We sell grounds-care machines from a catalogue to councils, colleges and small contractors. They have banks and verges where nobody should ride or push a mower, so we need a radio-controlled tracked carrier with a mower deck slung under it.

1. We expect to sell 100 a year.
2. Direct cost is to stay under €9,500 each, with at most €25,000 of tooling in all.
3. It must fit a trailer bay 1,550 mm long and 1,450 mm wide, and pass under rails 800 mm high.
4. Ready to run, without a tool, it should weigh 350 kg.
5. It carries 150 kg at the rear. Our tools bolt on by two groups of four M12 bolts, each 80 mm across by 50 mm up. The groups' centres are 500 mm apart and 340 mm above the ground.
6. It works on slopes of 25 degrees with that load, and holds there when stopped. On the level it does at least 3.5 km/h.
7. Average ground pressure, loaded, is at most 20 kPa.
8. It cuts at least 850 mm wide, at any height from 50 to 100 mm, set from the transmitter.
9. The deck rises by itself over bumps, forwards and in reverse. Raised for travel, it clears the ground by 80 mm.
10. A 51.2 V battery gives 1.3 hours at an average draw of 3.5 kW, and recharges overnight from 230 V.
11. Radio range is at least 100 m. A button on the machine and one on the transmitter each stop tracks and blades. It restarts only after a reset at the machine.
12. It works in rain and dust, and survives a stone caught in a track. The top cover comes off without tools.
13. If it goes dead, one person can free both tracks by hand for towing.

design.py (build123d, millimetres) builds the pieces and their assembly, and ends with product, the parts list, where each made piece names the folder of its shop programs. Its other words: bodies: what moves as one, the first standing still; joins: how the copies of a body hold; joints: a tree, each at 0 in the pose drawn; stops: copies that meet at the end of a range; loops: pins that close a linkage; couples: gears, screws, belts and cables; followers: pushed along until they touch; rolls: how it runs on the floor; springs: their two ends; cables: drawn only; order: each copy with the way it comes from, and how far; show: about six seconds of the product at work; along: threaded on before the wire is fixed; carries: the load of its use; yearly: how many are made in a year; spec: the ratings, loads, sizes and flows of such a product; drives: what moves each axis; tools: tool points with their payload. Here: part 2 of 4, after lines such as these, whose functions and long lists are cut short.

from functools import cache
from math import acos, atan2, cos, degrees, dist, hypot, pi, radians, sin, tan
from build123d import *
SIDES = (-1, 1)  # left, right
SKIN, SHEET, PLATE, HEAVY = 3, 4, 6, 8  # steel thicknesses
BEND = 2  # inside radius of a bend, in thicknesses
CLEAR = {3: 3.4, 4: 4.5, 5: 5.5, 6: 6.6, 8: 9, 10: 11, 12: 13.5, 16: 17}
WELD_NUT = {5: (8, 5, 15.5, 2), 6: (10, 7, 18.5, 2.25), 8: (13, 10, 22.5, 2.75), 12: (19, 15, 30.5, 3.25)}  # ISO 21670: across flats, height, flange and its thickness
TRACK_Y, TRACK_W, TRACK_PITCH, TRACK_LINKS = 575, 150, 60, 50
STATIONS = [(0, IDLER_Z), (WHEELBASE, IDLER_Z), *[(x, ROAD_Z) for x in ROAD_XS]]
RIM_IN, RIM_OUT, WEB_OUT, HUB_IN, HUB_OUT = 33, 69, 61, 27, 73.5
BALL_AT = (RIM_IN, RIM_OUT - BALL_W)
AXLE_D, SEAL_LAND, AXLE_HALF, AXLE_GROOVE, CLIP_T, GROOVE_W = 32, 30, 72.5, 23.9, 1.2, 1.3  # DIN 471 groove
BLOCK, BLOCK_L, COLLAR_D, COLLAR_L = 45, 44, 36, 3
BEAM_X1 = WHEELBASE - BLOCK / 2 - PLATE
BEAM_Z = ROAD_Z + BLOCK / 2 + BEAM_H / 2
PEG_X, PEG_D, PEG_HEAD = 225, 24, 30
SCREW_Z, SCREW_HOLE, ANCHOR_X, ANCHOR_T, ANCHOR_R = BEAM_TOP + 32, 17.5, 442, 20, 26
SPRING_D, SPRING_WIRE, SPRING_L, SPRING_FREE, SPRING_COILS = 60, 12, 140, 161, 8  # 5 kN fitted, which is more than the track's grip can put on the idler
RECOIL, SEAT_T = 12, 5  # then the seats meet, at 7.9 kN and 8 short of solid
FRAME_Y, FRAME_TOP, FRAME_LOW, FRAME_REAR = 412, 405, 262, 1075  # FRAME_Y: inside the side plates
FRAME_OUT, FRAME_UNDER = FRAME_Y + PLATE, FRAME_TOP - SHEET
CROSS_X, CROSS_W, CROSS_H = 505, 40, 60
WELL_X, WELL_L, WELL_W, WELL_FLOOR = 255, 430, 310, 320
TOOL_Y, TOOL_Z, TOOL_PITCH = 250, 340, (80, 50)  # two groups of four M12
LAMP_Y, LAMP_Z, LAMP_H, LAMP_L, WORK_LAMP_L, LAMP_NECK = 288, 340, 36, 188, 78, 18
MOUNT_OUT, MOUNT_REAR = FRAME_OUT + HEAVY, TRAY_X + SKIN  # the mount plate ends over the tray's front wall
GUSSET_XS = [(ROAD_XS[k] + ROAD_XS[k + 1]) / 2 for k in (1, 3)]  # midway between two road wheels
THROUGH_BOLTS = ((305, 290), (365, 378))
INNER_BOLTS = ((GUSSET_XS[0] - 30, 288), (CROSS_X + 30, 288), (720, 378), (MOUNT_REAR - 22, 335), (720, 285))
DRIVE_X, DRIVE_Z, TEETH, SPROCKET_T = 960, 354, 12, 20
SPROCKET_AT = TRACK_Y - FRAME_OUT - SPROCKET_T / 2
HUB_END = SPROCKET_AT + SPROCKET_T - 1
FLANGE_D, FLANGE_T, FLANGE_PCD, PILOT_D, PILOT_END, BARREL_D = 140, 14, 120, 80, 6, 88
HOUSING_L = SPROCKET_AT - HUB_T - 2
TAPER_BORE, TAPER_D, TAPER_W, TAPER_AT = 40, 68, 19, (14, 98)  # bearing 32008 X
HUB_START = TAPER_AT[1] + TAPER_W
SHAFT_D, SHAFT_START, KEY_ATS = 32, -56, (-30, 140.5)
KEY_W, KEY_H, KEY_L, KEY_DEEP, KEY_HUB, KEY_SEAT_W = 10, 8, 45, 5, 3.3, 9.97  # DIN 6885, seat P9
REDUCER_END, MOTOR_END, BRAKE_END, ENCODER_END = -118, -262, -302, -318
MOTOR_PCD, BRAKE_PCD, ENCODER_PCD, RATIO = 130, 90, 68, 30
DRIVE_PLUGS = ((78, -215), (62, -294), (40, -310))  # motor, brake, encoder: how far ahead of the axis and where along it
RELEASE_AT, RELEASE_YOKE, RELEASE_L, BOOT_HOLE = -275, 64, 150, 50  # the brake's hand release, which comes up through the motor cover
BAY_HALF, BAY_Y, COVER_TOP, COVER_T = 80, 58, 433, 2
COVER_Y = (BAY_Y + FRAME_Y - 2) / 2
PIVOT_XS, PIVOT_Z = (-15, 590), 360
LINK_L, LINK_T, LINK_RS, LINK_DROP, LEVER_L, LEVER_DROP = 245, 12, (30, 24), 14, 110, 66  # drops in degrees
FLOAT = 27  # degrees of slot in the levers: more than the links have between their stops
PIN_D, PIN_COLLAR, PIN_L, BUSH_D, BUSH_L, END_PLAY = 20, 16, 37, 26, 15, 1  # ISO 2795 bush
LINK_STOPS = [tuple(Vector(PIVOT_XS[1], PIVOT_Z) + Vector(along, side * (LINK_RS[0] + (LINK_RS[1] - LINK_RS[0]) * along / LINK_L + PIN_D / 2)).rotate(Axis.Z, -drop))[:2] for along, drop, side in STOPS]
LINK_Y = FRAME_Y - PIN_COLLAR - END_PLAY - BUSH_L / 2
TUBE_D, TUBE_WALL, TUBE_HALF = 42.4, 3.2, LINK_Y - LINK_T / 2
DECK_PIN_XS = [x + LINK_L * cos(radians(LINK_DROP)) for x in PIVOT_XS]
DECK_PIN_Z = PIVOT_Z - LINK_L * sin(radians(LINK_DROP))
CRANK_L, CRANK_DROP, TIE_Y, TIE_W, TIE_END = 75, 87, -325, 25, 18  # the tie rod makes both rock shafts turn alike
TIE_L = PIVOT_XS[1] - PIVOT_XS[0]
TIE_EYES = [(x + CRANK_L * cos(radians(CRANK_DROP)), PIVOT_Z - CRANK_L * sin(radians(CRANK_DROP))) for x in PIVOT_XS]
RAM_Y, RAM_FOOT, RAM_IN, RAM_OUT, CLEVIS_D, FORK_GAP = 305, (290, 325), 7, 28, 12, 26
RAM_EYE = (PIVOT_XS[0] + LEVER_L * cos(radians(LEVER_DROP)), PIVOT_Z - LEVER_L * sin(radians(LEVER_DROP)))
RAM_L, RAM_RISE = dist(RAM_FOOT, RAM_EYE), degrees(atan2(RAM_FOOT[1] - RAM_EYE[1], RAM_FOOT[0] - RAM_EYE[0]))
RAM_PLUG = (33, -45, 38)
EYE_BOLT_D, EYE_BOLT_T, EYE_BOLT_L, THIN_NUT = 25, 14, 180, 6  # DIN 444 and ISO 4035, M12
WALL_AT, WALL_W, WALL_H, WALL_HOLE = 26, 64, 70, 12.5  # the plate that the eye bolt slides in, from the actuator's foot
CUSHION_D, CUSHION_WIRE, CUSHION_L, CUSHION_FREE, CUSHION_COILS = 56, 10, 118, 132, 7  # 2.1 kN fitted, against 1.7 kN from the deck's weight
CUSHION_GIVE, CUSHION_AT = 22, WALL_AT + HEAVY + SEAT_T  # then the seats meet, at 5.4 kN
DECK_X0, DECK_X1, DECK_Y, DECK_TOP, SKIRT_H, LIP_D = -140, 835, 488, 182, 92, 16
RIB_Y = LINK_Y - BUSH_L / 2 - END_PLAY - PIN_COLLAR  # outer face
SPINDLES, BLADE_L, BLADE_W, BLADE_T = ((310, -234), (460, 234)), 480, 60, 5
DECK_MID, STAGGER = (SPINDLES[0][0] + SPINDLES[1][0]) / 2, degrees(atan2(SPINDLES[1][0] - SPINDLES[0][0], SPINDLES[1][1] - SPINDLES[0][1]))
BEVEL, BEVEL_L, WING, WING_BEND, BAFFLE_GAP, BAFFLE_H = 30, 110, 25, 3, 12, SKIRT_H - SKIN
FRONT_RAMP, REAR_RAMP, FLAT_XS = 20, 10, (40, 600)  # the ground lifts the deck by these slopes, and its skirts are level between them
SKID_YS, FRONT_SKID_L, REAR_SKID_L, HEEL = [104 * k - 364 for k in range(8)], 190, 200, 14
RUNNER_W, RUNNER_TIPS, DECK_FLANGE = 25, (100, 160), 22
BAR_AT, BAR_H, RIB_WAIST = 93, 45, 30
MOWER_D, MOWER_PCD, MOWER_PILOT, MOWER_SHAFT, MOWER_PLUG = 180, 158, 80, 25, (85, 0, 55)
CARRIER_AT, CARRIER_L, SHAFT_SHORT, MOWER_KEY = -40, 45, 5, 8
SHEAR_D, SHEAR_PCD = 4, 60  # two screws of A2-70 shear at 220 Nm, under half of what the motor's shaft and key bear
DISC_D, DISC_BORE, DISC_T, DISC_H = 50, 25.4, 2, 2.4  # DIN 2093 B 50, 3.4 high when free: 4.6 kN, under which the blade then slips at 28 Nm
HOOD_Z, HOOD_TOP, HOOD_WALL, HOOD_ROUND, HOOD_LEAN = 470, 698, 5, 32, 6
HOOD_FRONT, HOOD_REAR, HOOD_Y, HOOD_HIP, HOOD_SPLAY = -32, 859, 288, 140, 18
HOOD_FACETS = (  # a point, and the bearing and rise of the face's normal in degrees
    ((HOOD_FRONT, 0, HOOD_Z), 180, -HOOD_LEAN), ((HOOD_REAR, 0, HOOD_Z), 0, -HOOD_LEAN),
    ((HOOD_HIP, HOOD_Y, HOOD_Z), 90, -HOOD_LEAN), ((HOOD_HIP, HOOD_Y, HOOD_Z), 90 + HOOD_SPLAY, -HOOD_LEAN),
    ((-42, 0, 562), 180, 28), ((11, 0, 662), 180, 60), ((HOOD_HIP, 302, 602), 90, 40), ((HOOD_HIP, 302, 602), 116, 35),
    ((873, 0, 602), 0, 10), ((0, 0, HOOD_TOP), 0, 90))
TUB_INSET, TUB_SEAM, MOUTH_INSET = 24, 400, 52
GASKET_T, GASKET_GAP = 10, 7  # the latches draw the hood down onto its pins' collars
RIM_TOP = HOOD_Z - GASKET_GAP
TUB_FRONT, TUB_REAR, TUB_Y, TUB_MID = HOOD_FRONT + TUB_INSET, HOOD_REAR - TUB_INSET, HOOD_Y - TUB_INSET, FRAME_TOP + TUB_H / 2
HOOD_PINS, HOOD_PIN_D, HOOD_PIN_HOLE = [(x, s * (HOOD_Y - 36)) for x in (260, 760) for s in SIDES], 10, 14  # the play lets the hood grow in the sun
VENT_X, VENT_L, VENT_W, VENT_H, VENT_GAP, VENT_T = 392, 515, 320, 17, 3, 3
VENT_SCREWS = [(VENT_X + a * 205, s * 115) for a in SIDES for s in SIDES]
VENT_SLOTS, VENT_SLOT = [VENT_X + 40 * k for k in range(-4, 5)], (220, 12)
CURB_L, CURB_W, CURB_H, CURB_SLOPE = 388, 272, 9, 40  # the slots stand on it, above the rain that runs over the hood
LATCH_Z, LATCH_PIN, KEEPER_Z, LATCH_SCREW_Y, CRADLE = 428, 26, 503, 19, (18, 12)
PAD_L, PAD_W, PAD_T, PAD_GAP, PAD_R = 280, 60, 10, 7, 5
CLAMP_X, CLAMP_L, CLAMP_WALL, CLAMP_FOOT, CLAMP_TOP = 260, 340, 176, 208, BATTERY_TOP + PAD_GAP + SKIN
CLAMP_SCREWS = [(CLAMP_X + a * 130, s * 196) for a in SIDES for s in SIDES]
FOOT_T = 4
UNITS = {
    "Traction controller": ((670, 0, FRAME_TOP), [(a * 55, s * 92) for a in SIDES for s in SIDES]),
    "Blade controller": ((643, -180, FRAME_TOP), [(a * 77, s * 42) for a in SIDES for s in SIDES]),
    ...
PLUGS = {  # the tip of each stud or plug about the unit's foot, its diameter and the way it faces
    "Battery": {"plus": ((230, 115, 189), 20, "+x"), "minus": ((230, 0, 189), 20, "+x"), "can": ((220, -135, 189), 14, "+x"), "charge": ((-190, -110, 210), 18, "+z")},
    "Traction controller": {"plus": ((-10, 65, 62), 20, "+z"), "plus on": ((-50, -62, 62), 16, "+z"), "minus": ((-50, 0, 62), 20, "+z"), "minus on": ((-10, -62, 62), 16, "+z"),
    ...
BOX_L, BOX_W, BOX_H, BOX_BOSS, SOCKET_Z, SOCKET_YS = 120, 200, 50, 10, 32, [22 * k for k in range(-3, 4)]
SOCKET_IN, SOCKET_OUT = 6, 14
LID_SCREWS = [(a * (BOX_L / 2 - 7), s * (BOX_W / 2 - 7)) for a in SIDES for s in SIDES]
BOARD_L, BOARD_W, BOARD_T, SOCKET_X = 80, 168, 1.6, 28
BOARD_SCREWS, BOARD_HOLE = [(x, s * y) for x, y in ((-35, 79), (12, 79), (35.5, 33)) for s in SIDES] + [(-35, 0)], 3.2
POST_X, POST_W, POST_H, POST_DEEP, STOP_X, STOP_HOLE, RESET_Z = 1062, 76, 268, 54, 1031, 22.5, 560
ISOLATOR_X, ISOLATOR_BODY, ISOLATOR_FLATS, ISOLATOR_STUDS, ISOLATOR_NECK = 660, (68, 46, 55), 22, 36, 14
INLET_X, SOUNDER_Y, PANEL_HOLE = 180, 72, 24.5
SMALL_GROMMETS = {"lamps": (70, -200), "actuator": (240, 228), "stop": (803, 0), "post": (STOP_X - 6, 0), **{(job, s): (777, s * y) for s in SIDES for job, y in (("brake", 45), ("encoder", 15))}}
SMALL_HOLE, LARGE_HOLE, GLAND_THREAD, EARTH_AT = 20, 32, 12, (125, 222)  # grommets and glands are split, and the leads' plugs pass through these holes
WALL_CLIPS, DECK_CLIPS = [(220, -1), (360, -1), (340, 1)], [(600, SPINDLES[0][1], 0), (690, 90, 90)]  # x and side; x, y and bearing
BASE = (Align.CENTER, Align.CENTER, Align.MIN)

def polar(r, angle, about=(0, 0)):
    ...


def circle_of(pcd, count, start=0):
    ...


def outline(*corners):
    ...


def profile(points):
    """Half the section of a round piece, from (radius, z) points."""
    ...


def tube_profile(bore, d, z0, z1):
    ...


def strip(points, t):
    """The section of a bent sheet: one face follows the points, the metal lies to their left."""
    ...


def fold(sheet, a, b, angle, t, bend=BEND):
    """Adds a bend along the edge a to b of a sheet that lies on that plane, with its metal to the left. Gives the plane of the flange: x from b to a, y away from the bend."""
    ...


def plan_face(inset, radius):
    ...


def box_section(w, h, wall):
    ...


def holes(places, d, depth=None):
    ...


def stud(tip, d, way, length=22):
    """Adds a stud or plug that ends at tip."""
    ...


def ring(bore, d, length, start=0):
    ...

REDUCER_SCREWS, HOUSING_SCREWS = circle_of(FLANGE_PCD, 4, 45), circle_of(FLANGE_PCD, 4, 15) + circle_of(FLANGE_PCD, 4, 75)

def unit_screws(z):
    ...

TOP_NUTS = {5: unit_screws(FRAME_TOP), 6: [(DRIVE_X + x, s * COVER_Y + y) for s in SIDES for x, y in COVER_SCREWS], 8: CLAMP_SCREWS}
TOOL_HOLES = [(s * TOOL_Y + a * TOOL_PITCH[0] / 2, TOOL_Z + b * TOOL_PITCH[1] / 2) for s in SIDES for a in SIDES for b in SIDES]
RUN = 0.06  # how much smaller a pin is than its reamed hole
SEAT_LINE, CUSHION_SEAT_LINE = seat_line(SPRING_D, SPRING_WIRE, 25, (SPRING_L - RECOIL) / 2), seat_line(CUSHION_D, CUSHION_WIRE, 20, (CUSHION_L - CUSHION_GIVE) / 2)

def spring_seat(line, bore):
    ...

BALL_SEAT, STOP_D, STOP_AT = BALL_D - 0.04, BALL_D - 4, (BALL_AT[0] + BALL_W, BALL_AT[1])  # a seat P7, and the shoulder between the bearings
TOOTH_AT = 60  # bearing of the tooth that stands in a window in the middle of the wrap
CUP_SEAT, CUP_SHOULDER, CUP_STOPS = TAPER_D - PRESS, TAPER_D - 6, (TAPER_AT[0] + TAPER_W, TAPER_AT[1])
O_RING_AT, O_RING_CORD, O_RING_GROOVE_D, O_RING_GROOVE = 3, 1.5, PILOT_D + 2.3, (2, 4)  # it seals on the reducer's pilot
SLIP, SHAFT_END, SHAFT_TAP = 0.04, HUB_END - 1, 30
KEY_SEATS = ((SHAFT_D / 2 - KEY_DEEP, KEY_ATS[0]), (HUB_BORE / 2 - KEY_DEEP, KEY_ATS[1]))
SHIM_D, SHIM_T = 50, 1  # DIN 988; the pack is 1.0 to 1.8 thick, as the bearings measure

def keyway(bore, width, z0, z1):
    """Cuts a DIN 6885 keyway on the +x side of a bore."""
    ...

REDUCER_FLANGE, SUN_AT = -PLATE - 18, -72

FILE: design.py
@cache
def make_reducer_case():
    with BuildPart() as part:
        revolve(profile([(25.1, PILOT_END), (PILOT_D / 2 - 0.6, PILOT_END), (PILOT_D / 2 - 0.02, PILOT_END - 1), (PILOT_D / 2 - 0.02, -PLATE), (FLANGE_D / 2, -PLATE), (FLANGE_D / 2, REDUCER_FLANGE),
                         (54, REDUCER_FLANGE), (54, REDUCER_END), (47.5, REDUCER_END), (47.5, REDUCER_END + 4), (16.1, REDUCER_END + 4), (16.1, -92), (46, -92), (46, -44), (25.1, -44)]), Axis.Z)
        with BuildSketch(Plane.XY.offset(REDUCER_END)):
            RectangleRounded(115, 115, 16)
            Circle(50, mode=Mode.SUBTRACT)
        extrude(amount=16)
        holes([(*p, -PLATE) for p in REDUCER_SCREWS + HOUSING_SCREWS], 8, 18)
        holes([(*p, REDUCER_END) for p in circle_of(MOTOR_PCD, 4, 45)], 8, 16)
    return part.part


@cache
def make_reducer_output():
    with BuildPart() as part:
        revolve(profile([(SHAFT_D / 2, -1), (25, -1), (25, -44.1), (45, -44.1), (45, SUN_AT + 0.1), (0, SUN_AT + 0.1), (0, SHAFT_START - 2), (SHAFT_D / 2, SHAFT_START - 2)]), Axis.Z)
        keyway(SHAFT_D, KEY_W, SHAFT_START, 0)
    return part.part


@cache
def make_reducer_input():
    with BuildPart() as part:
        revolve(profile([(9.5, REDUCER_END + 4), (16, REDUCER_END + 4), (16, -91.9), (45, -91.9), (45, SUN_AT), (0, SUN_AT), (0, -80), (9.5, -80)]), Axis.Z)
        keyway(19, 6, REDUCER_END, -80)
    return part.part


@cache
def make_motor_stator():
    front, back = REDUCER_END, MOTOR_END
    with BuildPart() as part:
        revolve(profile([(9.6, front + 3), (47.48, front + 3), (47.48, front), (55, front), (55, back), (7.6, back), (7.6, back + 16), (30.5, back + 16), (30.5, front - 18), (9.6, front - 18)]), Axis.Z)
        with BuildSketch(Plane.XY.offset(front)):
            RectangleRounded(115, 115, 16)
            Circle(50, mode=Mode.SUBTRACT)
        extrude(amount=-12)
        for k in range(6):
            revolve(tube_profile(102, 112, front - 26 - 10 * k, front - 21 - 10 * k), Axis.Z, mode=Mode.SUBTRACT)  # cooling fins
        stud((-DRIVE_PLUGS[0][0], 0, DRIVE_PLUGS[0][1]), 26, "-x", 30)
        holes([(*p, front) for p in circle_of(MOTOR_PCD, 4, 45)], CLEAR[8], 12)
        holes([(*p, back) for p in circle_of(BRAKE_PCD, 3)], 5, 13)
    return part.part


@cache
def make_motor_rotor():
    front, back = REDUCER_END, MOTOR_END
    with BuildPart() as part:
        revolve(profile([(0, -82), (9.48, -82), (9.48, front - 18.1), (30, front - 18.1), (30, back + 16.1), (7.48, back + 16.1), (7.48, back - 14), (4, back - 14), (4, ENCODER_END + 4), (0, ENCODER_END + 4)]), Axis.Z)
        with Locations((9, 0, -97)):
            Box(6, 6, 26)
        with Locations((7, 0, back - 7)):
            Box(5, 5, 12)
    return part.part


@cache
def make_brake_magnet():
    with BuildPart() as part:
        revolve(profile([(39.5, MOTOR_END), (52.5, MOTOR_END), (52.5, BRAKE_END), (4.1, BRAKE_END), (4.1, MOTOR_END - 15), (15, MOTOR_END - 15), (15, MOTOR_END - 9.2), (39.5, MOTOR_END - 9.2)]), Axis.Z)
        stud((-DRIVE_PLUGS[1][0], 0, DRIVE_PLUGS[1][1]), 12, "-x", 14)
        with BuildSketch(Plane.XY.offset(RELEASE_AT)):  # the hand release's yoke, a ring that takes the lever above or below, so that one brake suits both sides
            Circle(56)
            Rectangle(18, 2 * RELEASE_YOKE)
            Circle(52, mode=Mode.SUBTRACT)
        extrude(amount=7, both=True)
        holes([Plane((0, s * RELEASE_YOKE, RELEASE_AT), (1, 0, 0), (0, s, 0)) for s in SIDES], 8, 10)
        holes(circle_of(BRAKE_PCD, 3), CLEAR[5], -BRAKE_END)
        holes([(*p, BRAKE_END) for p in circle_of(ENCODER_PCD, 2, 90)], 3, 8)
    return part.part


@cache
def make_brake_lever():
    """Screws into the yoke."""
    length = RELEASE_L - RELEASE_YOKE
    with BuildPart() as part:
        revolve(profile([(0, -9), (4, -9), (4, 0), (5, 0), (5, length - 26), (8, length - 22), (8, length - 2), (6, length), (0, length)]), Axis.Z)
    return part.part


@cache
def make_lever_boot():
    """Keeps rain off the brake, and gives way to its lever."""
    r = BOOT_HOLE / 2
    with BuildPart() as part:
        revolve(profile([(5, 14), (8, 14), (8, 10), (r + 3, 2), (r + 3, 0), (r, 0), (r, -COVER_T), (r + 1, -COVER_T), (r, -COVER_T - 2), (r - 2, -COVER_T - 2), (r - 2, 1.5), (8, 7.5), (5, 7.5)]), Axis.Z)
    return part.part


@cache
def make_brake_disc():
    with BuildPart() as part:
        revolve(profile([(7.5, MOTOR_END - 0.1), (39, MOTOR_END - 0.1), (39, MOTOR_END - 9.1), (14, MOTOR_END - 9.1), (14, MOTOR_END - 14), (7.5, MOTOR_END - 14)]), Axis.Z)
        keyway(15, 5, MOTOR_END - 14, MOTOR_END)
    return part.part


@cache
def make_encoder():
    with BuildPart() as part:
        revolve(profile([(4.3, BRAKE_END), (39, BRAKE_END), (39, BRAKE_END - 3), (29, BRAKE_END - 3), (29, ENCODER_END), (0, ENCODER_END), (0, ENCODER_END + 3), (4.3, ENCODER_END + 3)]), Axis.Z)
        stud((-DRIVE_PLUGS[2][0], 0, DRIVE_PLUGS[2][1]), 9, "-x", 14)
        holes([(*p, BRAKE_END) for p in circle_of(ENCODER_PCD, 2, 90)], CLEAR[3], 4)
    return part.part


@cache
def make_reducer_o_ring():
    with BuildPart() as part:
        Torus((PILOT_D + O_RING_CORD) / 2, O_RING_CORD / 2)
    return part.part


# ---------------------------------------------------------------- deck lift
LINK_EYES = ((0, 0), (LINK_L, 0))


def link():
    with BuildPart() as part:
        extrude(outline((0, 0, LINK_RS[0]), (LINK_L, 0, LINK_RS[1])), LINK_T / 2, both=True)
        holes(LINK_EYES, BUSH_D)
    return part.part


make_front_link, make_rear_link = cache(link), cache(link)


@cache
def make_torque_tube():
    return ring(TUBE_D - 2 * TUBE_WALL, TUBE_D, 2 * TUBE_HALF, -TUBE_HALF)


@cache
def make_lever():
    with BuildPart() as part:
        with BuildSketch():
            add(outline((0, 0, 31), (*polar(LEVER_L, -FLOAT), 16), (*polar(LEVER_L, -FLOAT / 2), 16), (LEVER_L, 0, 16)))
            SlotArc(Edge.make_circle(LEVER_L, start_angle=-FLOAT, end_angle=0), CLEVIS_D + 0.3, mode=Mode.SUBTRACT)  # the deck hangs on its rear end, and floats in it
        extrude(amount=PLATE)
        Hole(TUBE_D / 2 + 0.2)
    return part.part


@cache
def make_crank():
    with BuildPart() as part:
        extrude(outline((0, 0, 31), (CRANK_L, 0, 16)), PLATE)
        Hole(TUBE_D / 2 + 0.2)
        holes([(CRANK_L, 0)], CLEVIS_D)
    return part.part


@cache
def make_tie_rod():
    with BuildPart() as part:
        extrude(Pos(-TIE_END) * box_section(TIE_W, TIE_W, SKIN), TIE_L + 2 * TIE_END)
        holes([(0, 0), (TIE_L, 0)], CLEVIS_D)
    return part.part


@cache
def make_eye_bolt():
    with BuildPart() as part:
        with BuildSketch(Plane.XZ):
            Circle(EYE_BOLT_D / 2)
        extrude(amount=EYE_BOLT_T / 2, both=True)
        revolve(profile([(0, 0), (0, -EYE_BOLT_L), (5.4, -EYE_BOLT_L), (6, 0.6 - EYE_BOLT_L), (6, 0)]), Axis.Z)
        holes([Plane.XZ], CLEVIS_D)
    return part.part


@cache
def make_cushion_seat():
    return spring_seat(CUSHION_SEAT_LINE, WALL_HOLE)


@cache
def make_cushion_spring():
    return ring(CUSHION_D - 2 * CUSHION_WIRE, CUSHION_D, CUSHION_L)


PIN_GROOVE, PIN_GROOVE_D, PIN_TAP = PIN_COLLAR + BUSH_L + 2 * END_PLAY, 19, 18
PIN_LINE = [(15.5, 0), (16, 0.5), (16, PIN_COLLAR), ((PIN_D - RUN) / 2, PIN_COLLAR), ((PIN_D - RUN) / 2, PIN_L - 1), (PIN_D / 2 - 1, PIN_L)]


@cache
def make_pivot_pin():
    with BuildPart() as part:
        revolve(profile([(0, 0), *PIN_LINE, (0, PIN_L)]), Axis.Z)
        revolve(tube_profile(PIN_GROOVE_D, PIN_D + 1, PIN_GROOVE, PIN_GROOVE + GROOVE_W), Axis.Z, mode=Mode.SUBTRACT)  # DIN 471
        Hole(10 / 2, PIN_TAP)
    return part.part


CLEVIS_GRIP, CLEVIS_GROOVE_D = FORK_GAP + 2 * PLATE + 0.5, 10
CLEVIS_LINE = [(8.5, 3), (9, 2.5), (9, 0), ((CLEVIS_D - RUN) / 2, 0), ((CLEVIS_D - RUN) / 2, -CLEVIS_GRIP - 3.5), (CLEVIS_D / 2 - 1, -CLEVIS_GRIP - 4.5)]


@cache
def make_clevis_pin():
    with BuildPart() as part:
        revolve(profile([(0, CLEVIS_LINE[0][1]), *CLEVIS_LINE, (0, CLEVIS_LINE[-1][1])]), Axis.Z)
        revolve(tube_profile(CLEVIS_GROOVE_D, CLEVIS_D + 1, -CLEVIS_GRIP - GROOVE_W, -CLEVIS_GRIP), Axis.Z, mode=Mode.SUBTRACT)  # DIN 6799
    return part.part


RAM_NUT = 120


@cache
def make_actuator_case():
    with BuildPart() as part:
        with BuildSketch(Plane.XY.offset(24)):
            with Locations((0, -22)):
                SlotOverall(96, 50, rotation=90)
        extrude(amount=34)
        with Locations((0, 0, 58)):
            Cylinder(20, 150, align=BASE)
        with Locations((0, -45, 58)):
            Cylinder(22, 105, align=BASE)
        extrude(Plane.XZ * outline((0, 0, 13), (13, 25), (-13, 25)), FORK_GAP / 2 + PLATE, both=True)
        Box(30, EYE_BOLT_T + 0.5, 30, mode=Mode.SUBTRACT)  # its foot is a fork
        stud(RAM_PLUG, 12, "+x", 12)
        holes([Plane.XZ], CLEVIS_D)
        revolve(profile([(0, RAM_NUT - RAM_IN), (16, RAM_NUT - RAM_IN), (16, RAM_NUT + 20 + RAM_OUT), (12.05, RAM_NUT + 20 + RAM_OUT), (12.05, 208), (0, 208)]), Axis.Z, mode=Mode.SUBTRACT)
    return part.part


@cache
def make_actuator_rod():
    with BuildPart() as part:
        revolve(profile([(0, RAM_NUT), (15.95, RAM_NUT), (15.95, RAM_NUT + 20), (12, RAM_NUT + 20), (12, RAM_L - 26), (0, RAM_L - 26)]), Axis.Z)
        extrude(Plane.XZ * outline((0, RAM_L, 13), (-7, RAM_L - 27), (7, RAM_L - 27)), FORK_GAP / 2 - 0.5, both=True)
        holes([Plane.XZ.shift_origin((0, 0, RAM_L))], CLEVIS_D)
    return part.part


# ---------------------------------------------------------------- deck
def skirt_edge(ahead, behind):
    """The skirts' lower edge as (x, height under the deck's top), with the ramps carried so far on."""
    front, rear = FLAT_XS
    return [(front - ahead, ahead * tan(radians(FRONT_RAMP)) - SKIRT_H), (front, -SKIRT_H), (rear, -SKIRT_H), (rear + behind, behind * tan(radians(REAR_RAMP)) - SKIRT_H)]


@cache
def make_deck():
    turn, sheet = (BEND + 1) * SKIN, Plane.XY.offset(-SKIN)
    x1, y = DECK_X1 - turn, DECK_Y - turn
    length = x1 - 4 - DECK_X0
    edge = [(x - DECK_X0, -z - turn) for x, z in skirt_edge(FLAT_XS[0] - DECK_X0, x1 + 5 - FLAT_XS[1])]
    skirt = [(0, 0), (length, 0), (length + 9, 9), *edge[::-1]]
    with BuildPart() as part:
        with BuildSketch(sheet):
            Polygon((DECK_X0, -y), (x1, -y), (x1, y), (DECK_X0, y), align=None)
            with Locations((x1, -y), (x1, y)):
                Circle(4, mode=Mode.SUBTRACT)
        extrude(amount=SKIN)
        for a, b, corners in (((x1 - 4, y), (DECK_X0, y), skirt), ((DECK_X0, -y), (x1 - 4, -y), [(length - u, v) for u, v in skirt[::-1]])):
            with BuildSketch(fold(sheet, a, b, -90, SKIN)) as flange:
                Polygon(*corners, align=None)
                fillet(flange.vertices().group_by(Axis.Y)[-1], BEND * PLATE + 2)  # the runner's bends lie here
            extrude(amount=SKIN)
        with BuildSketch(fold(sheet, (x1, 4 - y), (x1, y - 4), -90, SKIN)):  # the rear flange only stiffens it
            Polygon((0, 0), (2 * y - 8, 0), (2 * y + 1, 9), (2 * y + 1, DECK_FLANGE), (-9, DECK_FLANGE), (-9, 9), align=None)
        extrude(amount=SKIN)
        with Locations(*SPINDLES):
            Hole(MOWER_PILOT / 2 + 2)
            holes(circle_of(MOWER_PCD, 4, 45), CLEAR[8] + 2)
    return part.part


@cache
def make_runner():
    """The sole under a skirt."""
    with BuildPart() as part:
        extrude(Plane.XZ * strip(skirt_edge(*RUNNER_TIPS)[::-1], PLATE), RUNNER_W / 2, both=True)
    return part.part


@cache
def make_deck_lip():
    with BuildPart() as part:
        Cylinder(LIP_D / 2, 2 * DECK_Y)
    return part.part


@cache
def make_deck_eye():
    with BuildPart() as part:
        extrude(outline((-40, 0), (75, 0), (0, 36, 22)), PLATE / 2, both=True)
        holes([(0, 36)], 18)
    return part.part


@cache
def make_deck_rib():
    (front, rear), z, r = DECK_PIN_XS, DECK_PIN_Z - DECK_TOP, 60
    with BuildPart() as part:
        with BuildSketch():
            add(outline((60, 0), (DECK_X1 - 10, 0), (rear, z, 21), (rear - 130, RIB_WAIST + r, -r), (front + 130, RIB_WAIST + r, -r), (front, z, 21), (60, 8)))
            with Locations((rear, z)):
                SlotOverall(CLEAR[10] + 3, CLEAR[10], mode=Mode.SUBTRACT)  # the pin is bolted where the tie rod puts it
        extrude(amount=PLATE)
        holes([(front, z)], CLEAR[10])
    return part.part


@cache
def make_deck_bar():
    """One runs along each side of both motor pads, from rib to rib; with the skids they keep the deck's modes away from the blades' 50 Hz."""
    half = (RIB_Y - PLATE - SHEET / 2 * sin(radians(STAGGER))) / cos(radians(STAGGER))
    with BuildPart() as part:
        extrude(outline((-half, 0), (half, 0), (half, RIB_WAIST), (half - 40, BAR_H), (40 - half, BAR_H), (-half, RIB_WAIST)), SHEET / 2, both=True)
    return part.part


def baffle_line():
    """The inside of half a ring round both blades, about the point between them."""
    (x0, y0), (x1, y1) = SPINDLES
    r, x, end = BLADE_L / 2 + BAFFLE_GAP, (x1 - x0) / 2, DECK_Y - 4 * SKIN
    side = r * tan(radians(22.5))
    run = end - y1 - side
    return [(-x - r + run, -end), (-x - r, y0 - side), (-x - r, y0 + side), (x - r, y0 + side + 2 * x), (x - r, y1 + side), (x - r + run, end)]


@cache
def make_baffle():
    """It reaches 10 below the blades' edges."""
    with BuildPart() as part:
        extrude(strip(baffle_line(), SHEET), BAFFLE_H)
    return part.part


def before_baffle(y, t):
    """The x at which a skid of that thickness meets the baffle's outside."""
    line = baffle_line()
    (x0, y0), (x1, y1) = next((a, b) for a, b in zip(line, line[1:]) if a[1] <= y <= b[1])
    slope = (x1 - x0) / (y1 - y0)
    return x0 + slope * (y - y0) - SHEET * hypot(1, slope) - abs(slope) * t / 2


def skid(t, ramp, length, *nose):
    """Stands under the deck's top, braces a baffle and reaches under its edge, level with the runners."""
    sole = -BAFFLE_H - PLATE
    with BuildPart() as part:
        extrude(outline((0, 0), *nose, (-length, sole + length * tan(radians(ramp))), (0, sole), (SHEET, sole), (HEEL, -BAFFLE_H - 2), (HEEL, -BAFFLE_H), (0, -BAFFLE_H)), t / 2, both=True)
    return part.part


@cache
def make_front_skid():
    return skid(SHEET, FRONT_RAMP, FRONT_SKID_L, (-FRONT_SKID_L, 0))


@cache
def make_rear_skid():
    tail = -BEND * SKIN - DECK_FLANGE - 4  # it passes under the deck's rear flange
    return skid(PLATE, REAR_RAMP, REAR_SKID_L, (-95, 0), (-112, tail), (-REAR_SKID_L - 45, tail), (-REAR_SKID_L - 45, tail - 6))


@cache
def make_motor_pad():
    with BuildPart() as part:
        with BuildSketch():
            Circle(MOWER_D / 2 + 5)
            Rectangle(2 * BAR_AT, 2 * MOWER_D, rotation=-STAGGER, mode=Mode.INTERSECT)  # the bars are welded to these flats
        extrude(amount=HEAVY)
        Hole(MOWER_PILOT / 2 + 0.25)
        holes(circle_of(MOWER_PCD, 4, 45), 8)
    return part.part


@cache
def make_blade_motor_stator():
    with BuildPart() as part:
        revolve(profile([(16.1, -22), (MOWER_PILOT / 2 - 8, -22), (MOWER_PILOT / 2, -14), (MOWER_PILOT / 2, 0), (MOWER_D / 2, 0), (MOWER_D / 2, 12), (62, 12), (62, 92), (52, 100), (0, 100),
                         (0, 82), (40.5, 82), (40.5, 14), (16.1, 14)]), Axis.Z)
        with Locations((0, 0, 12)), PolarLocations(64, 16, 11.25):
            Box(10, 4, 76, align=BASE)  # cooling fins
        stud(MOWER_PLUG, 24, "+x", 26)
        holes(circle_of(MOWER_PCD, 4, 45), CLEAR[8], 12)
    return part.part


@cache
def make_blade_motor_rotor():
    end, r = CARRIER_AT - CARRIER_L + SHAFT_SHORT, MOWER_SHAFT / 2 - 0.02
    with BuildPart() as part:
        revolve(profile([(0, end), (r, end), (r, CARRIER_AT), (16, CARRIER_AT), (16, 14.1), (40, 14.1), (40, 81.9), (0, 81.9)]), Axis.Z)
        with Locations((12, 0, CARRIER_AT - 20)):
            Box(7, MOWER_KEY, 32)
        holes([(0, 0, end)], 12, 30)
    return part.part


CARRIER_LINE = [(37.5, -CARRIER_L), (38, 0.5 - CARRIER_L), (38, 12 - CARRIER_L), (23, 12 - CARRIER_L), (21, 14 - CARRIER_L), (21, -1), (20, 0)]
CARRIER_INSIDE = [(MOWER_SHAFT / 2 + 0.5, -CARRIER_L), (MOWER_SHAFT / 2, 0.5 - CARRIER_L), (MOWER_SHAFT / 2, -0.5), (MOWER_SHAFT / 2 + 0.5, 0)]


@cache
def make_blade_carrier():
    with BuildPart() as part:
        revolve(profile(CARRIER_LINE + CARRIER_INSIDE[::-1]), Axis.Z)
        keyway(MOWER_SHAFT, MOWER_KEY, -CARRIER_L, 0)
        holes([(*p, -CARRIER_L) for p in circle_of(SHEAR_PCD, 2, 90)], SHEAR_D, 12)
    return part.part


@cache
def make_blade_blank():
    """It turns clockwise seen from above, so that its bolt tightens; behind each edge a wing lifts the grass. It is balanced on its middle hole."""
    x, y, wing = BLADE_W / 2, BLADE_L / 2 - 2, 90
    half = [(x, y), (-6, y), (-6, y - wing - 6), (-x, y - wing - 14)]
    with BuildPart() as part:
        extrude(outline(*half, *[(-u, -v) for u, v in half]), BLADE_T)
        for s in SIDES:
            with BuildSketch(fold(Plane.XY, (-s * 6, s * y), (-s * 6, s * (y - wing)), WING, BLADE_T, WING_BEND)):
                Rectangle(wing, 22, align=Align.MIN)
            extrude(amount=BLADE_T)
        Hole(MOWER_SHAFT / 2)
        holes(circle_of(SHEAR_PCD, 2, 90), CLEAR[SHEAR_D])
    return part.part


@cache
def make_blade():
    x, width = BLADE_W / 2, BLADE_T / tan(radians(BEVEL))
    with BuildPart() as part:
        add(make_blade_blank())
        for s in SIDES:
            with BuildSketch(Plane.XZ.offset(-s * (BLADE_L - BEVEL_L) / 2)):
                Polygon((s * x, 0), (s * x, BLADE_T), (s * (x - width), BLADE_T), align=None)
            extrude(amount=BEVEL_L / 2, both=True, mode=Mode.SUBTRACT)
    return part.part


HAT_NECK, HAT_D, HAT_T, HAT_BORE, HAT_FLOOR = SHAFT_SHORT + BLADE_T + DISC_H, 36, 6, 19, 6
HAT_LINE = [(MOWER_SHAFT / 2 - 0.5, 0), ((MOWER_SHAFT - SLIP) / 2, 0.5), ((MOWER_SHAFT - SLIP) / 2, HAT_NECK), (HAT_D / 2, HAT_NECK), (HAT_D / 2, HAT_NECK + HAT_T - 2), (HAT_D / 2 - 2, HAT_NECK + HAT_T)]


@cache
def make_blade_washer():
    """Centres the blade in the carrier's bore and seats on the shaft's end, so that only the disc spring clamps the blade."""
    with BuildPart() as part:
        revolve(profile([(0, 0), *HAT_LINE, (0, HAT_LINE[-1][1])]), Axis.Z)
        with Locations((0, 0, HAT_LINE[-1][1])):
            CounterBoreHole(CLEAR[12] / 2, HAT_BORE / 2, HAT_LINE[-1][1] - HAT_FLOOR)
    return part.part


@cache
def make_slip_washer():
    with BuildPart() as part:
        revolve(profile([(DISC_D / 2, 0), (DISC_D / 2, DISC_T), (DISC_BORE / 2, DISC_H), (DISC_BORE / 2, DISC_H - DISC_T)]), Axis.Z)
    return part.part


# ---------------------------------------------------------------- hood
@cache
def hood_core():
    """The hood's facets, each drawn in by the radius that rounds them."""
    with BuildPart() as part:
        with Locations(((HOOD_FRONT + HOOD_REAR) / 2, 0, HOOD_Z + 85)):
            Box(1000, 700, 400)
        for (x, y, z), bearing, rise in HOOD_FACETS:
            for s in SIDES if y else (1,):
                normal = Vector(*polar(cos(radians(rise)), s * bearing), sin(radians(rise)))
                split(bisect_by=Plane(Vector(x, s * y, z) - normal * HOOD_ROUND, z_dir=normal), keep=Keep.BOTTOM)
    return part.part


@cache
def hood_body(wall=0):
    with BuildPart() as part:
        add(hood_core())
        offset(amount=HOOD_ROUND - wall, kind=Kind.ARC)
        split(bisect_by=Plane.XY.offset(HOOD_Z + wall), keep=Keep.TOP)
        fillet(part.faces().sort_by(Axis.Z)[0].edges(), 10 - wall)
        with BuildSketch(Plane.XY.offset(HOOD_TOP - wall)), Locations((VENT_X, 0)):
            shrink = wall * tan(radians(CURB_SLOPE / 2))
            RectangleRounded(CURB_L - 2 * shrink, CURB_W - 2 * shrink, 40 - shrink)
        extrude(amount=CURB_H, taper=90 - CURB_SLOPE)
        fillet(part.faces().filter_by(Plane.XY).sort_by(Axis.Z)[-2].inner_wires().edges(), 6 + wall)
        fillet(part.faces().sort_by(Axis.Z)[-1].edges(), 10 - wall)
    return part.part


def keeper_plane(end):
    """On the hood's skirt at the front (-1) or rear (1): z points out of it, y up along it."""
    lean = radians(HOOD_LEAN)
    x = (HOOD_FRONT if end < 0 else HOOD_REAR) + end * (KEEPER_Z - HOOD_Z) * tan(lean)
    return Plane((x, 0, KEEPER_Z), (0, end, 0), (end * cos(lean), 0, -sin(lean)))


@cache
def make_hood():
    with BuildPart() as part:
        add(hood_body())
        add(hood_body(HOOD_WALL), mode=Mode.SUBTRACT)
        extrude(Pos(Z=HOOD_Z) * plan_face(MOUTH_INSET, 15), HOOD_WALL, mode=Mode.SUBTRACT)
        holes([(*p, HOOD_Z) for p in HOOD_PINS], HOOD_PIN_HOLE, HOOD_WALL + 1)
        with BuildSketch(Plane.XY.offset(HOOD_TOP + CURB_H)):
            with Locations(*[(x, 0) for x in VENT_SLOTS]):
                SlotOverall(*VENT_SLOT, rotation=90)
        extrude(amount=-HOOD_WALL, mode=Mode.SUBTRACT)
        holes([(*p, HOOD_TOP) for p in VENT_SCREWS], CLEAR[6], HOOD_WALL + 1)
        with Locations(*[keeper_plane(end) for end in SIDES]):
            holes([(s * LATCH_SCREW_Y, 0) for s in SIDES], CLEAR[5], HOOD_WALL + 1)
    return part.part


def vent_body(wall=0, depth=0):
    """The cap's outside, or with wall its inside, carried on below its rim by depth."""
    lean = radians(12)
    with BuildPart() as part:
        with BuildSketch(Plane.XY.offset(-depth)):
            shrink = wall / cos(lean) - depth * tan(lean)
            RectangleRounded(VENT_L - 2 * shrink, VENT_W - 2 * shrink, 50 - shrink)
        extrude(amount=VENT_H + depth - wall, taper=degrees(lean))
        fillet(part.faces().sort_by(Axis.Z)[-1].edges(), 8 - wall)
    return part.part


@cache
def make_vent_cap():
    with BuildPart() as part:
        add(vent_body())
        add(vent_body(VENT_T), mode=Mode.SUBTRACT)
        holes([(x - VENT_X, y) for x, y in VENT_SCREWS], CLEAR[6])
    return part.part


@cache
def make_hood_gasket():
    with BuildPart() as part:
        extrude(plan_face(11, 23), GASKET_T)
        extrude(plan_face(21, 13), GASKET_T, mode=Mode.SUBTRACT)
    return part.part


HOOD_PIN_HEX, RELIEF_D, RELIEF_W = 19, 4.4, 2
HOOD_PIN_STUD, HOOD_PIN_NOSE = [(2.3, -13), (3, -12.3), (3, 0)], [(2.5, GASKET_GAP + 18), (HOOD_PIN_D / 2, GASKET_GAP + 10), (HOOD_PIN_D / 2, GASKET_GAP)]


@cache
def make_hood_pin():
    with BuildPart() as part:
        revolve(profile([(0, HOOD_PIN_STUD[0][1]), *HOOD_PIN_STUD, *HOOD_PIN_NOSE[::-1], (0, HOOD_PIN_NOSE[0][1])]), Axis.Z)
        revolve(tube_profile(RELIEF_D, HOOD_PIN_D, -RELIEF_W, 0), Axis.Z, mode=Mode.SUBTRACT)
        with BuildSketch():
            RegularPolygon(HOOD_PIN_HEX / 2, 6, major_radius=False)
        extrude(amount=GASKET_GAP)
    return part.part


def latch_plane(end):
    return Plane((TUB_FRONT if end < 0 else TUB_REAR, 0, LATCH_Z), (0, end, 0), (end, 0, 0))


@cache
def make_latch_bracket():
    with BuildPart() as part:
        Box(50, 24, 3, align=BASE)
        for s in SIDES:
            extrude(Plane.YZ.offset(s * 9.2) * outline((-11, 0), (11, 0), (0, LATCH_PIN, 8)), 1, both=True)
        with Locations(Plane.YZ.shift_origin((0, 0, LATCH_PIN))):
            Cylinder(2.5, 20)
        holes([(s * LATCH_SCREW_Y, 0) for s in SIDES], CLEAR[5])
    return part.part


@cache
def make_latch_strap():
    _, up, out = latch_plane(1).to_local_coords(keeper_plane(1).from_local_coords((0, CRADLE[1], CRADLE[0])))
    with BuildPart() as part:
        extrude(Plane.YZ * outline((0, LATCH_PIN, 8), (up - 20, out - 19, -12), (up, out, 7), (up + 14, out + 14, 4), (up - 12, out + 14, -6)), 8, both=True)
        with Locations(Plane.YZ.shift_origin((0, up, out))):
            Cylinder(7, 44)
        holes([Plane.YZ.shift_origin((0, 0, LATCH_PIN))], 5.2)
    return part.part


@cache
def make_latch_keeper():
    out, up = CRADLE
    with BuildPart() as part:
        Box(50, 22, 3, align=BASE)
        for s in SIDES:
            extrude(Plane.YZ.offset(s * 11) * outline((-10, 0), (up - 3, 0), (up - 3, out + 10), (0, out + 10)), 2, both=True)
        holes([Plane.YZ.shift_origin((0, up, out))], 14)
        holes([(s * LATCH_SCREW_Y, 0) for s in SIDES], CLEAR[5])
    return part.part


# ---------------------------------------------------------------- electrics
@cache
def make_battery_clamp():
    half = [(CLAMP_FOOT, FRAME_TOP + SKIN), (CLAMP_WALL, FRAME_TOP + SKIN), (CLAMP_WALL, CLAMP_TOP)]
    with BuildPart() as part:
        extrude(Plane.YZ.offset(CLAMP_X) * strip(half + [(-y, z) for y, z in half[::-1]], SKIN), CLAMP_L / 2, both=True)
        holes([(*p, FRAME_TOP) for p in CLAMP_SCREWS], CLEAR[8], 2 * SKIN)
        holes([(*p, CLAMP_TOP) for p in unit_screws(CLAMP_TOP)], CLEAR[5], 2 * SKIN)
    return part.part


@cache
def make_battery_pad():
    with BuildPart() as part:
        with BuildSketch():
            RectangleRounded(PAD_W, PAD_L, PAD_R)
        extrude(amount=PAD_T)
    return part.part


def cased(name, length, width, height, fins=0):
    """A sealed unit on a foot plate, with its studs and plugs."""
    with BuildPart() as part:
        with BuildSketch():
            RectangleRounded(length, width, 8)
        extrude(amount=height)
        chamfer(part.faces().sort_by(Axis.Z)[-1].edges(), 2)
        if fins:
            with Locations((0, 0, height)), GridLocations((length - 20) / fins, 0, fins, 1):
                Box(5, width, 20, mode=Mode.SUBTRACT)
        if name in UNITS:
            screws = UNITS[name][1]
            with BuildSketch():
                RectangleRounded(max(2 * screws[-1][0] + 16, 24), max(2 * screws[-1][1] + 16, 24), 6)
            extrude(amount=FOOT_T)
            holes(screws, CLEAR[5], FOOT_T)
        for plug in PLUGS[name].values():
            stud(*plug)
    return part.part


@cache
def make_receiver():
    with BuildPart() as part:
        add(cased("Receiver", 90, 60, 35))
        with Locations((-30, 14, 35)):
            Cone(6, 3.5, 85, align=BASE)  # aerial, under the plastic hood
    return part.part

@cache
def make_control_box():
    with BuildPart() as part:
        with BuildSketch():
            RectangleRounded(BOX_L, BOX_W, 7)
        extrude(amount=BOX_H)
        with BuildSketch():
            RectangleRounded(*[2 * c + 16 for c in UNITS["Control box"][1][-1]], 6)  # its screws stay outside the lid's seal
        extrude(amount=FOOT_T)
        with BuildSketch(Plane.XY.offset(FOOT_T)):
            Rectangle(BOX_L - 2 * FOOT_T, BOX_W - 2 * FOOT_T)
            with Locations(*LID_SCREWS):
                Circle(5.5, mode=Mode.SUBTRACT)
        extrude(amount=BOX_H, mode=Mode.SUBTRACT)
        with Locations(*BOARD_SCREWS):
            Cylinder(3.5, BOX_BOSS, align=BASE)
        holes([(*p, BOX_BOSS) for p in BOARD_SCREWS], 3, 7)
        holes([(*p, BOX_H) for p in LID_SCREWS], 4, 12)
        holes(UNITS["Control box"][1], CLEAR[5])
        with Locations(Plane.YZ.offset(BOX_L / 2)):
            holes([(y, SOCKET_Z) for y in SOCKET_YS], 12.2, FOOT_T)
    return part.part


@cache
def make_control_box_lid():
    with BuildPart() as part:
        with BuildSketch():
            RectangleRounded(BOX_L, BOX_W, 7)
        extrude(amount=FOOT_T)
        chamfer(part.faces().sort_by(Axis.Z)[-1].edges(), 1.5)
        holes(LID_SCREWS, CLEAR[4])
    return part.part


@cache
def make_control_board():
    with BuildPart() as part:
        with BuildSketch():
            Rectangle(BOARD_L, BOARD_W)
        extrude(amount=BOARD_T)
        holes(BOARD_SCREWS, BOARD_HOLE)
    return part.part


@cache
def make_box_socket():
    """It goes in from inside the box, with its flying lead on."""
    with BuildPart() as part:
        revolve(profile([(0, -FOOT_T - SOCKET_IN), (8.5, -FOOT_T - SOCKET_IN), (8.5, -FOOT_T), (6, -FOOT_T), (6, SOCKET_OUT - 0.6), (5.4, SOCKET_OUT), (0, SOCKET_OUT)]), Axis.Z)
    return part.part


@cache
def make_deck_gland():
    with BuildPart() as part:
        hexagon(LARGE_HOLE, 5)
        revolve(profile([(0, -GLAND_THREAD), (LARGE_HOLE / 2, -GLAND_THREAD), (LARGE_HOLE / 2, 8), (18, 8), (18, 23), (12, 30), (0, 30)]), Axis.Z)
        Hole(16.5 / 2)
    return part.part


def cable_clip(d, height):
    """The lead runs along x, and snaps in from above."""
    with BuildPart() as part:
        with BuildSketch(Plane.YZ):
            add(outline((-d / 2 - 2, 0), (d / 2 + 2, 0), (0, height, d / 2 + 1.5)))
            with Locations((0, height)):
                Circle(d / 2 + 0.25, mode=Mode.SUBTRACT)
                Rectangle(0.7 * d, d, align=(Align.CENTER, Align.MIN), mode=Mode.SUBTRACT)
        extrude(amount=6, both=True)
    return part.part


LUG_T, LUG_TIP = 0.8, (20, 0, 2)


@cache
def make_earth_lug():
    with BuildPart() as part:
        extrude(outline((0, 0, 6), (12, -2), (12, 2)), LUG_T)
        Hole(6.4 / 2)
        stud(LUG_TIP, 4, "+x", 10)
    return part.part


def grommet(hole, bore):
    r = hole / 2
    with BuildPart() as part:
        revolve(profile([(bore / 2, 2), (r + 2.5, 2), (r + 2.5, 0), (r, 0), (r, -SHEET), (r + 1, -SHEET), (r, -SHEET - 2), (bore / 2, -SHEET - 2)]), Axis.Z)
    return part.part


def lamp(length):
    with BuildPart() as part:
        with BuildSketch():
            RectangleRounded(length, LAMP_H, 4)
        extrude(amount=7)
        chamfer(part.faces().sort_by(Axis.Z)[-1].edges(), 1.5)
        stud((0, 0, 0), LAMP_NECK, "+z", 14)
        holes([(s * (length / 2 - 8), 0) for s in SIDES], CLEAR[4])
    return part.part


PANEL_BACK = 30


@cache
def make_stop_button():
    with BuildPart() as part:
        revolve(profile([(0, -48), (11, -48), (11, 0), (15, 0), (15, 8), (10, 8), (10, 16), (20, 16), (20, 23), (14, 28), (0, 29)]), Axis.Z)
    return part.part


@cache
def make_reset_button():
    with BuildPart() as part:
        revolve(profile([(0, -PANEL_BACK - 6), (11, -PANEL_BACK - 6), (11, 0), (15, 0), (15, 8), (14, 9), (11, 9), (11, 7), (0, 7)]), Axis.Z)
    return part.part


ISOLATOR_BACK, STUD_L = -SKIN - ISOLATOR_BODY[2], 22


@cache
def make_isolator():
    """It goes in from inside the tub; its studs are M10."""
    with BuildPart() as part:
        with BuildSketch(Plane.XY.offset(-SKIN)):
            RectangleRounded(*ISOLATOR_BODY[:2], 8)
        extrude(amount=-ISOLATOR_BODY[2])
        with BuildSketch(Plane.XY.offset(-SKIN)):
            Circle(12)
            Rectangle(ISOLATOR_FLATS, 30, mode=Mode.INTERSECT)
        extrude(amount=SKIN + ISOLATOR_NECK)
        with Locations(*[(s * ISOLATOR_STUDS / 2, 0, ISOLATOR_BACK - STUD_L) for s in SIDES]):
            Cylinder(5, STUD_L, align=BASE)
        holes([(0, 0, ISOLATOR_NECK)], 12, ISOLATOR_NECK)
        revolve(tube_profile(10, 16.2, 1.9, 5.1), Axis.Z, mode=Mode.SUBTRACT)  # a quarter turn locks the key's lugs in this groove
        with Locations((0, 0, 2)):
            Box(3.2, 16.2, ISOLATOR_NECK, align=BASE, mode=Mode.SUBTRACT)
    return part.part


@cache
def make_isolator_key():
    with BuildPart() as part:
        Cylinder(6, ISOLATOR_NECK + 4, align=BASE)
        with Locations((0, 0, 2)):
            Box(15.6, 3, 3, align=BASE)
        with BuildSketch(Plane.XY.offset(ISOLATOR_NECK + 2)):
            SlotOverall(46, 12.5)
        extrude(amount=16)
    return part.part


def panel_part(height):
    with BuildPart() as part:
        revolve(profile([(0, -PANEL_BACK), (12, -PANEL_BACK), (12, 0), (18, 0), (18, height - 2), (16, height), (0, height)]), Axis.Z)
    return part.part


# ---------------------------------------------------------------- standard parts
HEX = {5: (8, 3.5), 6: (10, 4), 8: (13, 5.3), 10: (16, 6.4), 12: (18, 7.5), 16: (24, 10), 22: (27, 5), 24: (30, 5), 32: (38, 5)}  # across flats, height of the head
SOCKET = {3: (5.5, 2.5), 4: (7, 3), 5: (8.5, 4), 6: (10, 5), 8: (13, 6), 12: (18, 10)}  # ISO 4762: head, key
BUTTON = {4: (7.6, 2.2, 2.5), 5: (9.5, 2.75, 3), 6: (10.5, 3.3, 4)}  # ISO 7380: head, its height, key


def hexagon(d, height):
    """Adds a hexagon with turned corners."""
    r = HEX[d][0] / 2
    with BuildSketch() as sketch:
        RegularPolygon(r, 6, major_radius=False)
    extrude(sketch.sketch, height)
    revolve(profile([(0, 0), (1.2 * r, 0), (1.2 * r, height - 0.15 * r), (r - 0.1, height), (0, height)]), Axis.Z, mode=Mode.INTERSECT)


@cache
def screw(standard, d, length):
    with BuildPart() as part:
        if standard == "ISO4017":
            hexagon(d, HEX[d][1])
        else:
            head, height, socket = BUTTON[d] if standard == "ISO7380" else (SOCKET[d][0], d, SOCKET[d][1])
            crown = [(head / 2, 0.15 * height), (0.4 * head, 0.65 * height), (0.62 * socket, height)] if standard == "ISO7380" else [(head / 2, 0.9 * height), (0.45 * head, height)]
            revolve(profile([(0, 0), (head / 2, 0), *crown, (0, height)]), Axis.Z)
            with BuildSketch(Plane.XY.offset(height)):
                RegularPolygon(socket / 2, 6, major_radius=False)
            extrude(amount=-0.55 * height, mode=Mode.SUBTRACT)
        revolve(profile([(0, 0), (0, -length), (d / 2 - 0.4, -length), (d / 2, 0.4 - length), (d / 2, 0)]), Axis.Z)
    return part.part


@cache
def nut(d, height, collar=0):
    with BuildPart() as part:
        hexagon(d, height)
        if collar:
            Cylinder(0.45 * HEX[d][0], height + collar, align=BASE)
        Hole(d / 2)
    return part.part


@cache
def weld_nut(d):
    flats, height, flange, t = WELD_NUT[d]
    with BuildPart() as part:
        with BuildSketch():
            RegularPolygon(flats / 2, 6, major_radius=False)
        extrude(amount=height)
        Cylinder(flange / 2, t, align=BASE)
        Hole(d / 2)
    return part.part


def circlip(groove, d):
    with BuildPart() as part:
        revolve(tube_profile(groove, d, 0, CLIP_T), Axis.Z, 330)
    return part.part


# ---------------------------------------------------------------- where the copies stand
def facing(way, x, y, z):
    """The piece's z points along +y (way 1) or -y (way -1); its x stays x."""
    return Pos(x, y, z) * Rot(-90 * way, 0, 0)


def upright(s, y, t, x=0, z=0):
    """A flat piece drawn in side view, from y outward by t on side s."""
    return facing(-1, x, y + t if s > 0 else -y, z)


def across(way, x, y, z):
    """The piece's z points along +x or -x, its y up."""
    return Location(Plane((x, y, z), (0, way, 0), (way, 0, 0)))


def on(places, *spots):
    return [place * (spot if isinstance(spot, Location) else Pos(*spot)) for place in places for spot in spots]


def turned_over(z, x=0, y=0):
    return Pos(x, y, z) * Rot(180, 0, 0)


WHEELS = [(s, k, out) for k in range(len(STATIONS)) for s in SIDES for out in (1, -1)]  # side, station, outside or inside the beam
HUBS = [facing(s * out, STATIONS[k][0], s * TRACK_Y, STATIONS[k][1]) for s, k, out in WHEELS]
AXLES = [facing(s, x, s * TRACK_Y, z) for x, z in STATIONS for s in SIDES]
DRIVES = [facing(s, DRIVE_X, s * FRAME_OUT, DRIVE_Z) for s in SIDES]
SHAFTS = [place * Rot(0, 0, -s * TOOTH_AT) for place, s in zip(DRIVES, SIDES)]
TENSIONERS = [across(1, ANCHOR_X, s * TRACK_Y, SCREW_Z) for s in SIDES]
LINKS = [facing(-1, x, s * LINK_Y, PIVOT_Z) * Rot(0, 0, -LINK_DROP) for x in PIVOT_XS for s in SIDES]
PINS = [facing(-s, x, s * FRAME_Y, PIVOT_Z) for x in PIVOT_XS for s in SIDES] + [facing(s, x, s * RIB_Y, DECK_PIN_Z) for x in DECK_PIN_XS for s in SIDES]
STOP_PINS = [facing(-s, x, s * FRAME_Y, z) for x, z in LINK_STOPS for s in SIDES]
FORK, CRANKS = [[y - FORK_GAP / 2 - PLATE, y + FORK_GAP / 2] for y in (RAM_Y, TIE_Y)]
CLEVISES = [*[facing(1, x, FORK[1] + PLATE, z) for x, z in (RAM_FOOT, RAM_EYE)], *[facing(-1, x, CRANKS[0], z) for x, z in TIE_EYES]]
RAM = Pos(RAM_FOOT[0], RAM_Y, RAM_FOOT[1]) * Rot(0, -90 - RAM_RISE, 0)
CUSHION_END = -CUSHION_AT - CUSHION_L - SEAT_T
HALVES = [Pos(DECK_MID, 0, DECK_TOP - SKIN) * Rot(0, 0, a) for a in (0, 180)]  # the deck's front half, and its rear half
MOWERS = [Pos(x, y, DECK_TOP + HEAVY) for x, y in SPINDLES]
BLADE_AT, HAT_AT = CARRIER_AT - CARRIER_L - BLADE_T, CARRIER_AT - CARRIER_L + SHAFT_SHORT
LATCHES, KEEPERS = [Location(latch_plane(end)) for end in SIDES], [Location(keeper_plane(end)) for end in SIDES]
LATCH_HOLES = [(s * LATCH_SCREW_Y, 0, 3) for s in SIDES]
PANELS = [facing(1, ISOLATOR_X, TUB_Y, TUB_MID), facing(1, INLET_X, TUB_Y, TUB_MID), across(1, TUB_REAR, SOUNDER_Y, TUB_MID)]
BOX = Pos(*UNITS["Control box"][0])
SOCKETS = on([BOX], *[across(1, BOX_L / 2, y, SOCKET_Z) for y in SOCKET_YS])
BUTTONS = [Pos(STOP_X, 0, FRAME_TOP + POST_H), across(1, POST_X + SKIN, 0, RESET_Z)]
VENT_BOLTS = [Pos(x, y, HOOD_TOP) for x, y in VENT_SCREWS]

AT = {
    "Top plate": [Pos()], "Rear tray": [Pos()], "Hood": [Pos()], "Battery clamp": [Pos()], "Left outrigger": [Pos()], "Right outrigger": [Pos()],
    "Side plate": [upright(s, FRAME_Y, PLATE) for s in SIDES],
    "Cross tube": [Pos(CROSS_X, 0, FRAME_UNDER - CROSS_H / 2) * Rot(0, 0, 90)],
    "Frame knee": [across(s, CROSS_X - s * PLATE / 2, 0, 0) for s in SIDES],
    **{f"Plate nut M{d}": [turned_over(FRAME_UNDER, *p) for p in places] for d, places in TOP_NUTS.items()},
    "Tool nut": [across(-1, FRAME_REAR - SKIN, *p) for p in TOOL_HOLES], "Latch nut": on(LATCHES, *[turned_over(-SKIN, x) for x, _, _ in LATCH_HOLES]),
    "Clamp nut": [turned_over(CLAMP_TOP - SKIN, *p) for p in unit_screws(CLAMP_TOP)], "Mount nut": [facing(s, x, s * MOUNT_OUT, z) for s in SIDES for x, z in INNER_BOLTS],
    "Battery well": [Pos(WELL_X, 0, WELL_FLOOR)],
    "Tool pad": [across(1, FRAME_REAR, s * TOOL_Y, TOOL_Z) for s in SIDES],
    "Actuator bracket": [upright(1, y, PLATE, *RAM_FOOT) for y in (RAM_Y - WALL_W / 2 - PLATE, RAM_Y + WALL_W / 2)], "Cushion plate": on([RAM], turned_over(-WALL_AT)),
    "Stop post": [across(-1, POST_X, 0, FRAME_TOP)],
    "Small clip": [turned_over(FRAME_UNDER, PIVOT_XS[0], SMALL_GROMMETS["lamps"][1]), *[facing(-s, x, s * (TUB_Y - SKIN), TUB_MID) for x, s in WALL_CLIPS]],
    "Tub nose": [Pos(Z=FRAME_TOP)], "Tub tail": [Pos(Z=FRAME_TOP)], "Tub rim": [Pos(Z=RIM_TOP - SHEET)], "Hood gasket": [Pos(Z=RIM_TOP)],
    "Motor cover": [Pos(DRIVE_X, s * COVER_Y, FRAME_TOP) * Rot(0, 0, 90 - 90 * s) for s in SIDES],
    "Cover screw": [Pos(*p, FRAME_TOP + COVER_T) for p in TOP_NUTS[6]],

    "Track beam": [Pos(0, s * TRACK_Y, BEAM_Z) for s in SIDES], "Slider": [Pos(0, s * TRACK_Y, BEAM_Z) for s in SIDES],
    "Beam cap": [across(1, x, s * TRACK_Y, BEAM_Z) for x in (BLOCK / 2, BEAM_X1) for s in SIDES],
    "Axle block": AXLES, "Axle": AXLES, "Anchor": TENSIONERS,
    "Mount plate": [upright(s, FRAME_OUT, HEAVY) for s in SIDES],
    "Gusset": [across(s, x - s * PLATE / 2, 0, 0) for x in GUSSET_XS for s in SIDES],
    "Frame bolt": [facing(s, x, s * MOUNT_OUT, z) for s in SIDES for x, z in THROUGH_BOLTS],
    "Frame nut": [facing(-s, x, s * FRAME_Y, z) for s in SIDES for x, z in THROUGH_BOLTS],
    "Inner frame bolt": [facing(-s, x, s * FRAME_Y, z) for s in SIDES for x, z in INNER_BOLTS],
    "Tension peg": [Pos(PEG_X, s * TRACK_Y, SCREW_Z) for s in SIDES],
    "Tension screw": on(TENSIONERS, (0, 0, ANCHOR_T + 3)), "Tension washer": on(TENSIONERS, (0, 0, ANCHOR_T)),
    "Spring seat": on(TENSIONERS, turned_over(0), (0, 0, -SPRING_L - 2 * SEAT_T)),
    "Recoil spring": on(TENSIONERS, turned_over(-SEAT_T)),
    "Tension nut": on(TENSIONERS, turned_over(-SPRING_L - 2 * SEAT_T), turned_over(-SPRING_L - 2 * SEAT_T - 8)),
    "Track": [facing(-1, 0, s * TRACK_Y, 0) for s in SIDES],

    "Idler": HUBS[:8], "Idler tyre": HUBS[:8], "Road wheel": HUBS[8:], "Road tyre": HUBS[8:], "Wheel cap": HUBS,
    "Wheel bearing inner": on(HUBS, *[(0, 0, z) for z in BALL_AT]), "Wheel bearing outer": on(HUBS, *[(0, 0, z) for z in BALL_AT]),
    "Wheel spacer": on(HUBS, (0, 0, STOP_AT[0])), "Wheel seal": on(HUBS, turned_over(RIM_IN - 0.5)), "Wheel circlip": on(HUBS, (0, 0, RIM_OUT + 0.05)),

    "Bearing housing": DRIVES, "Reducer case": DRIVES, "Reducer input": DRIVES, "Motor stator": DRIVES, "Motor rotor": DRIVES,
    "Brake magnet": DRIVES, "Brake disc": DRIVES, "Encoder": DRIVES, "Reducer output": SHAFTS, "Drive shaft": SHAFTS, "Sprocket hub": SHAFTS,
    "Taper cone": on(DRIVES, (0, 0, TAPER_AT[0]), turned_over(HUB_START)), "Taper cup": on(DRIVES, (0, 0, TAPER_AT[0]), turned_over(HUB_START)),
    "Hub seal": on(DRIVES, (0, 0, HOUSING_L - 10)), "Reducer O-ring": on(DRIVES, (0, 0, O_RING_AT)), "Bearing spacer": on(SHAFTS, (0, 0, CUP_STOPS[0])),
    "Bearing shim": on(SHAFTS, (0, 0, CUP_STOPS[1] - SHIM_T)), "Brake lever": [Pos(DRIVE_X, s * (FRAME_OUT + RELEASE_AT), DRIVE_Z + RELEASE_YOKE) for s in SIDES],
    "Lever boot": [Pos(DRIVE_X, s * (FRAME_OUT + RELEASE_AT), COVER_TOP) for s in SIDES],
    "Drive key": on(SHAFTS, *[(floor, 0, z) for floor, z in KEY_SEATS]),
    "Sprocket": on(SHAFTS, (0, 0, SPROCKET_AT)), "End washer": on(SHAFTS, (0, 0, HUB_END)), "End bolt": on(SHAFTS, (0, 0, HUB_END + PLATE)),
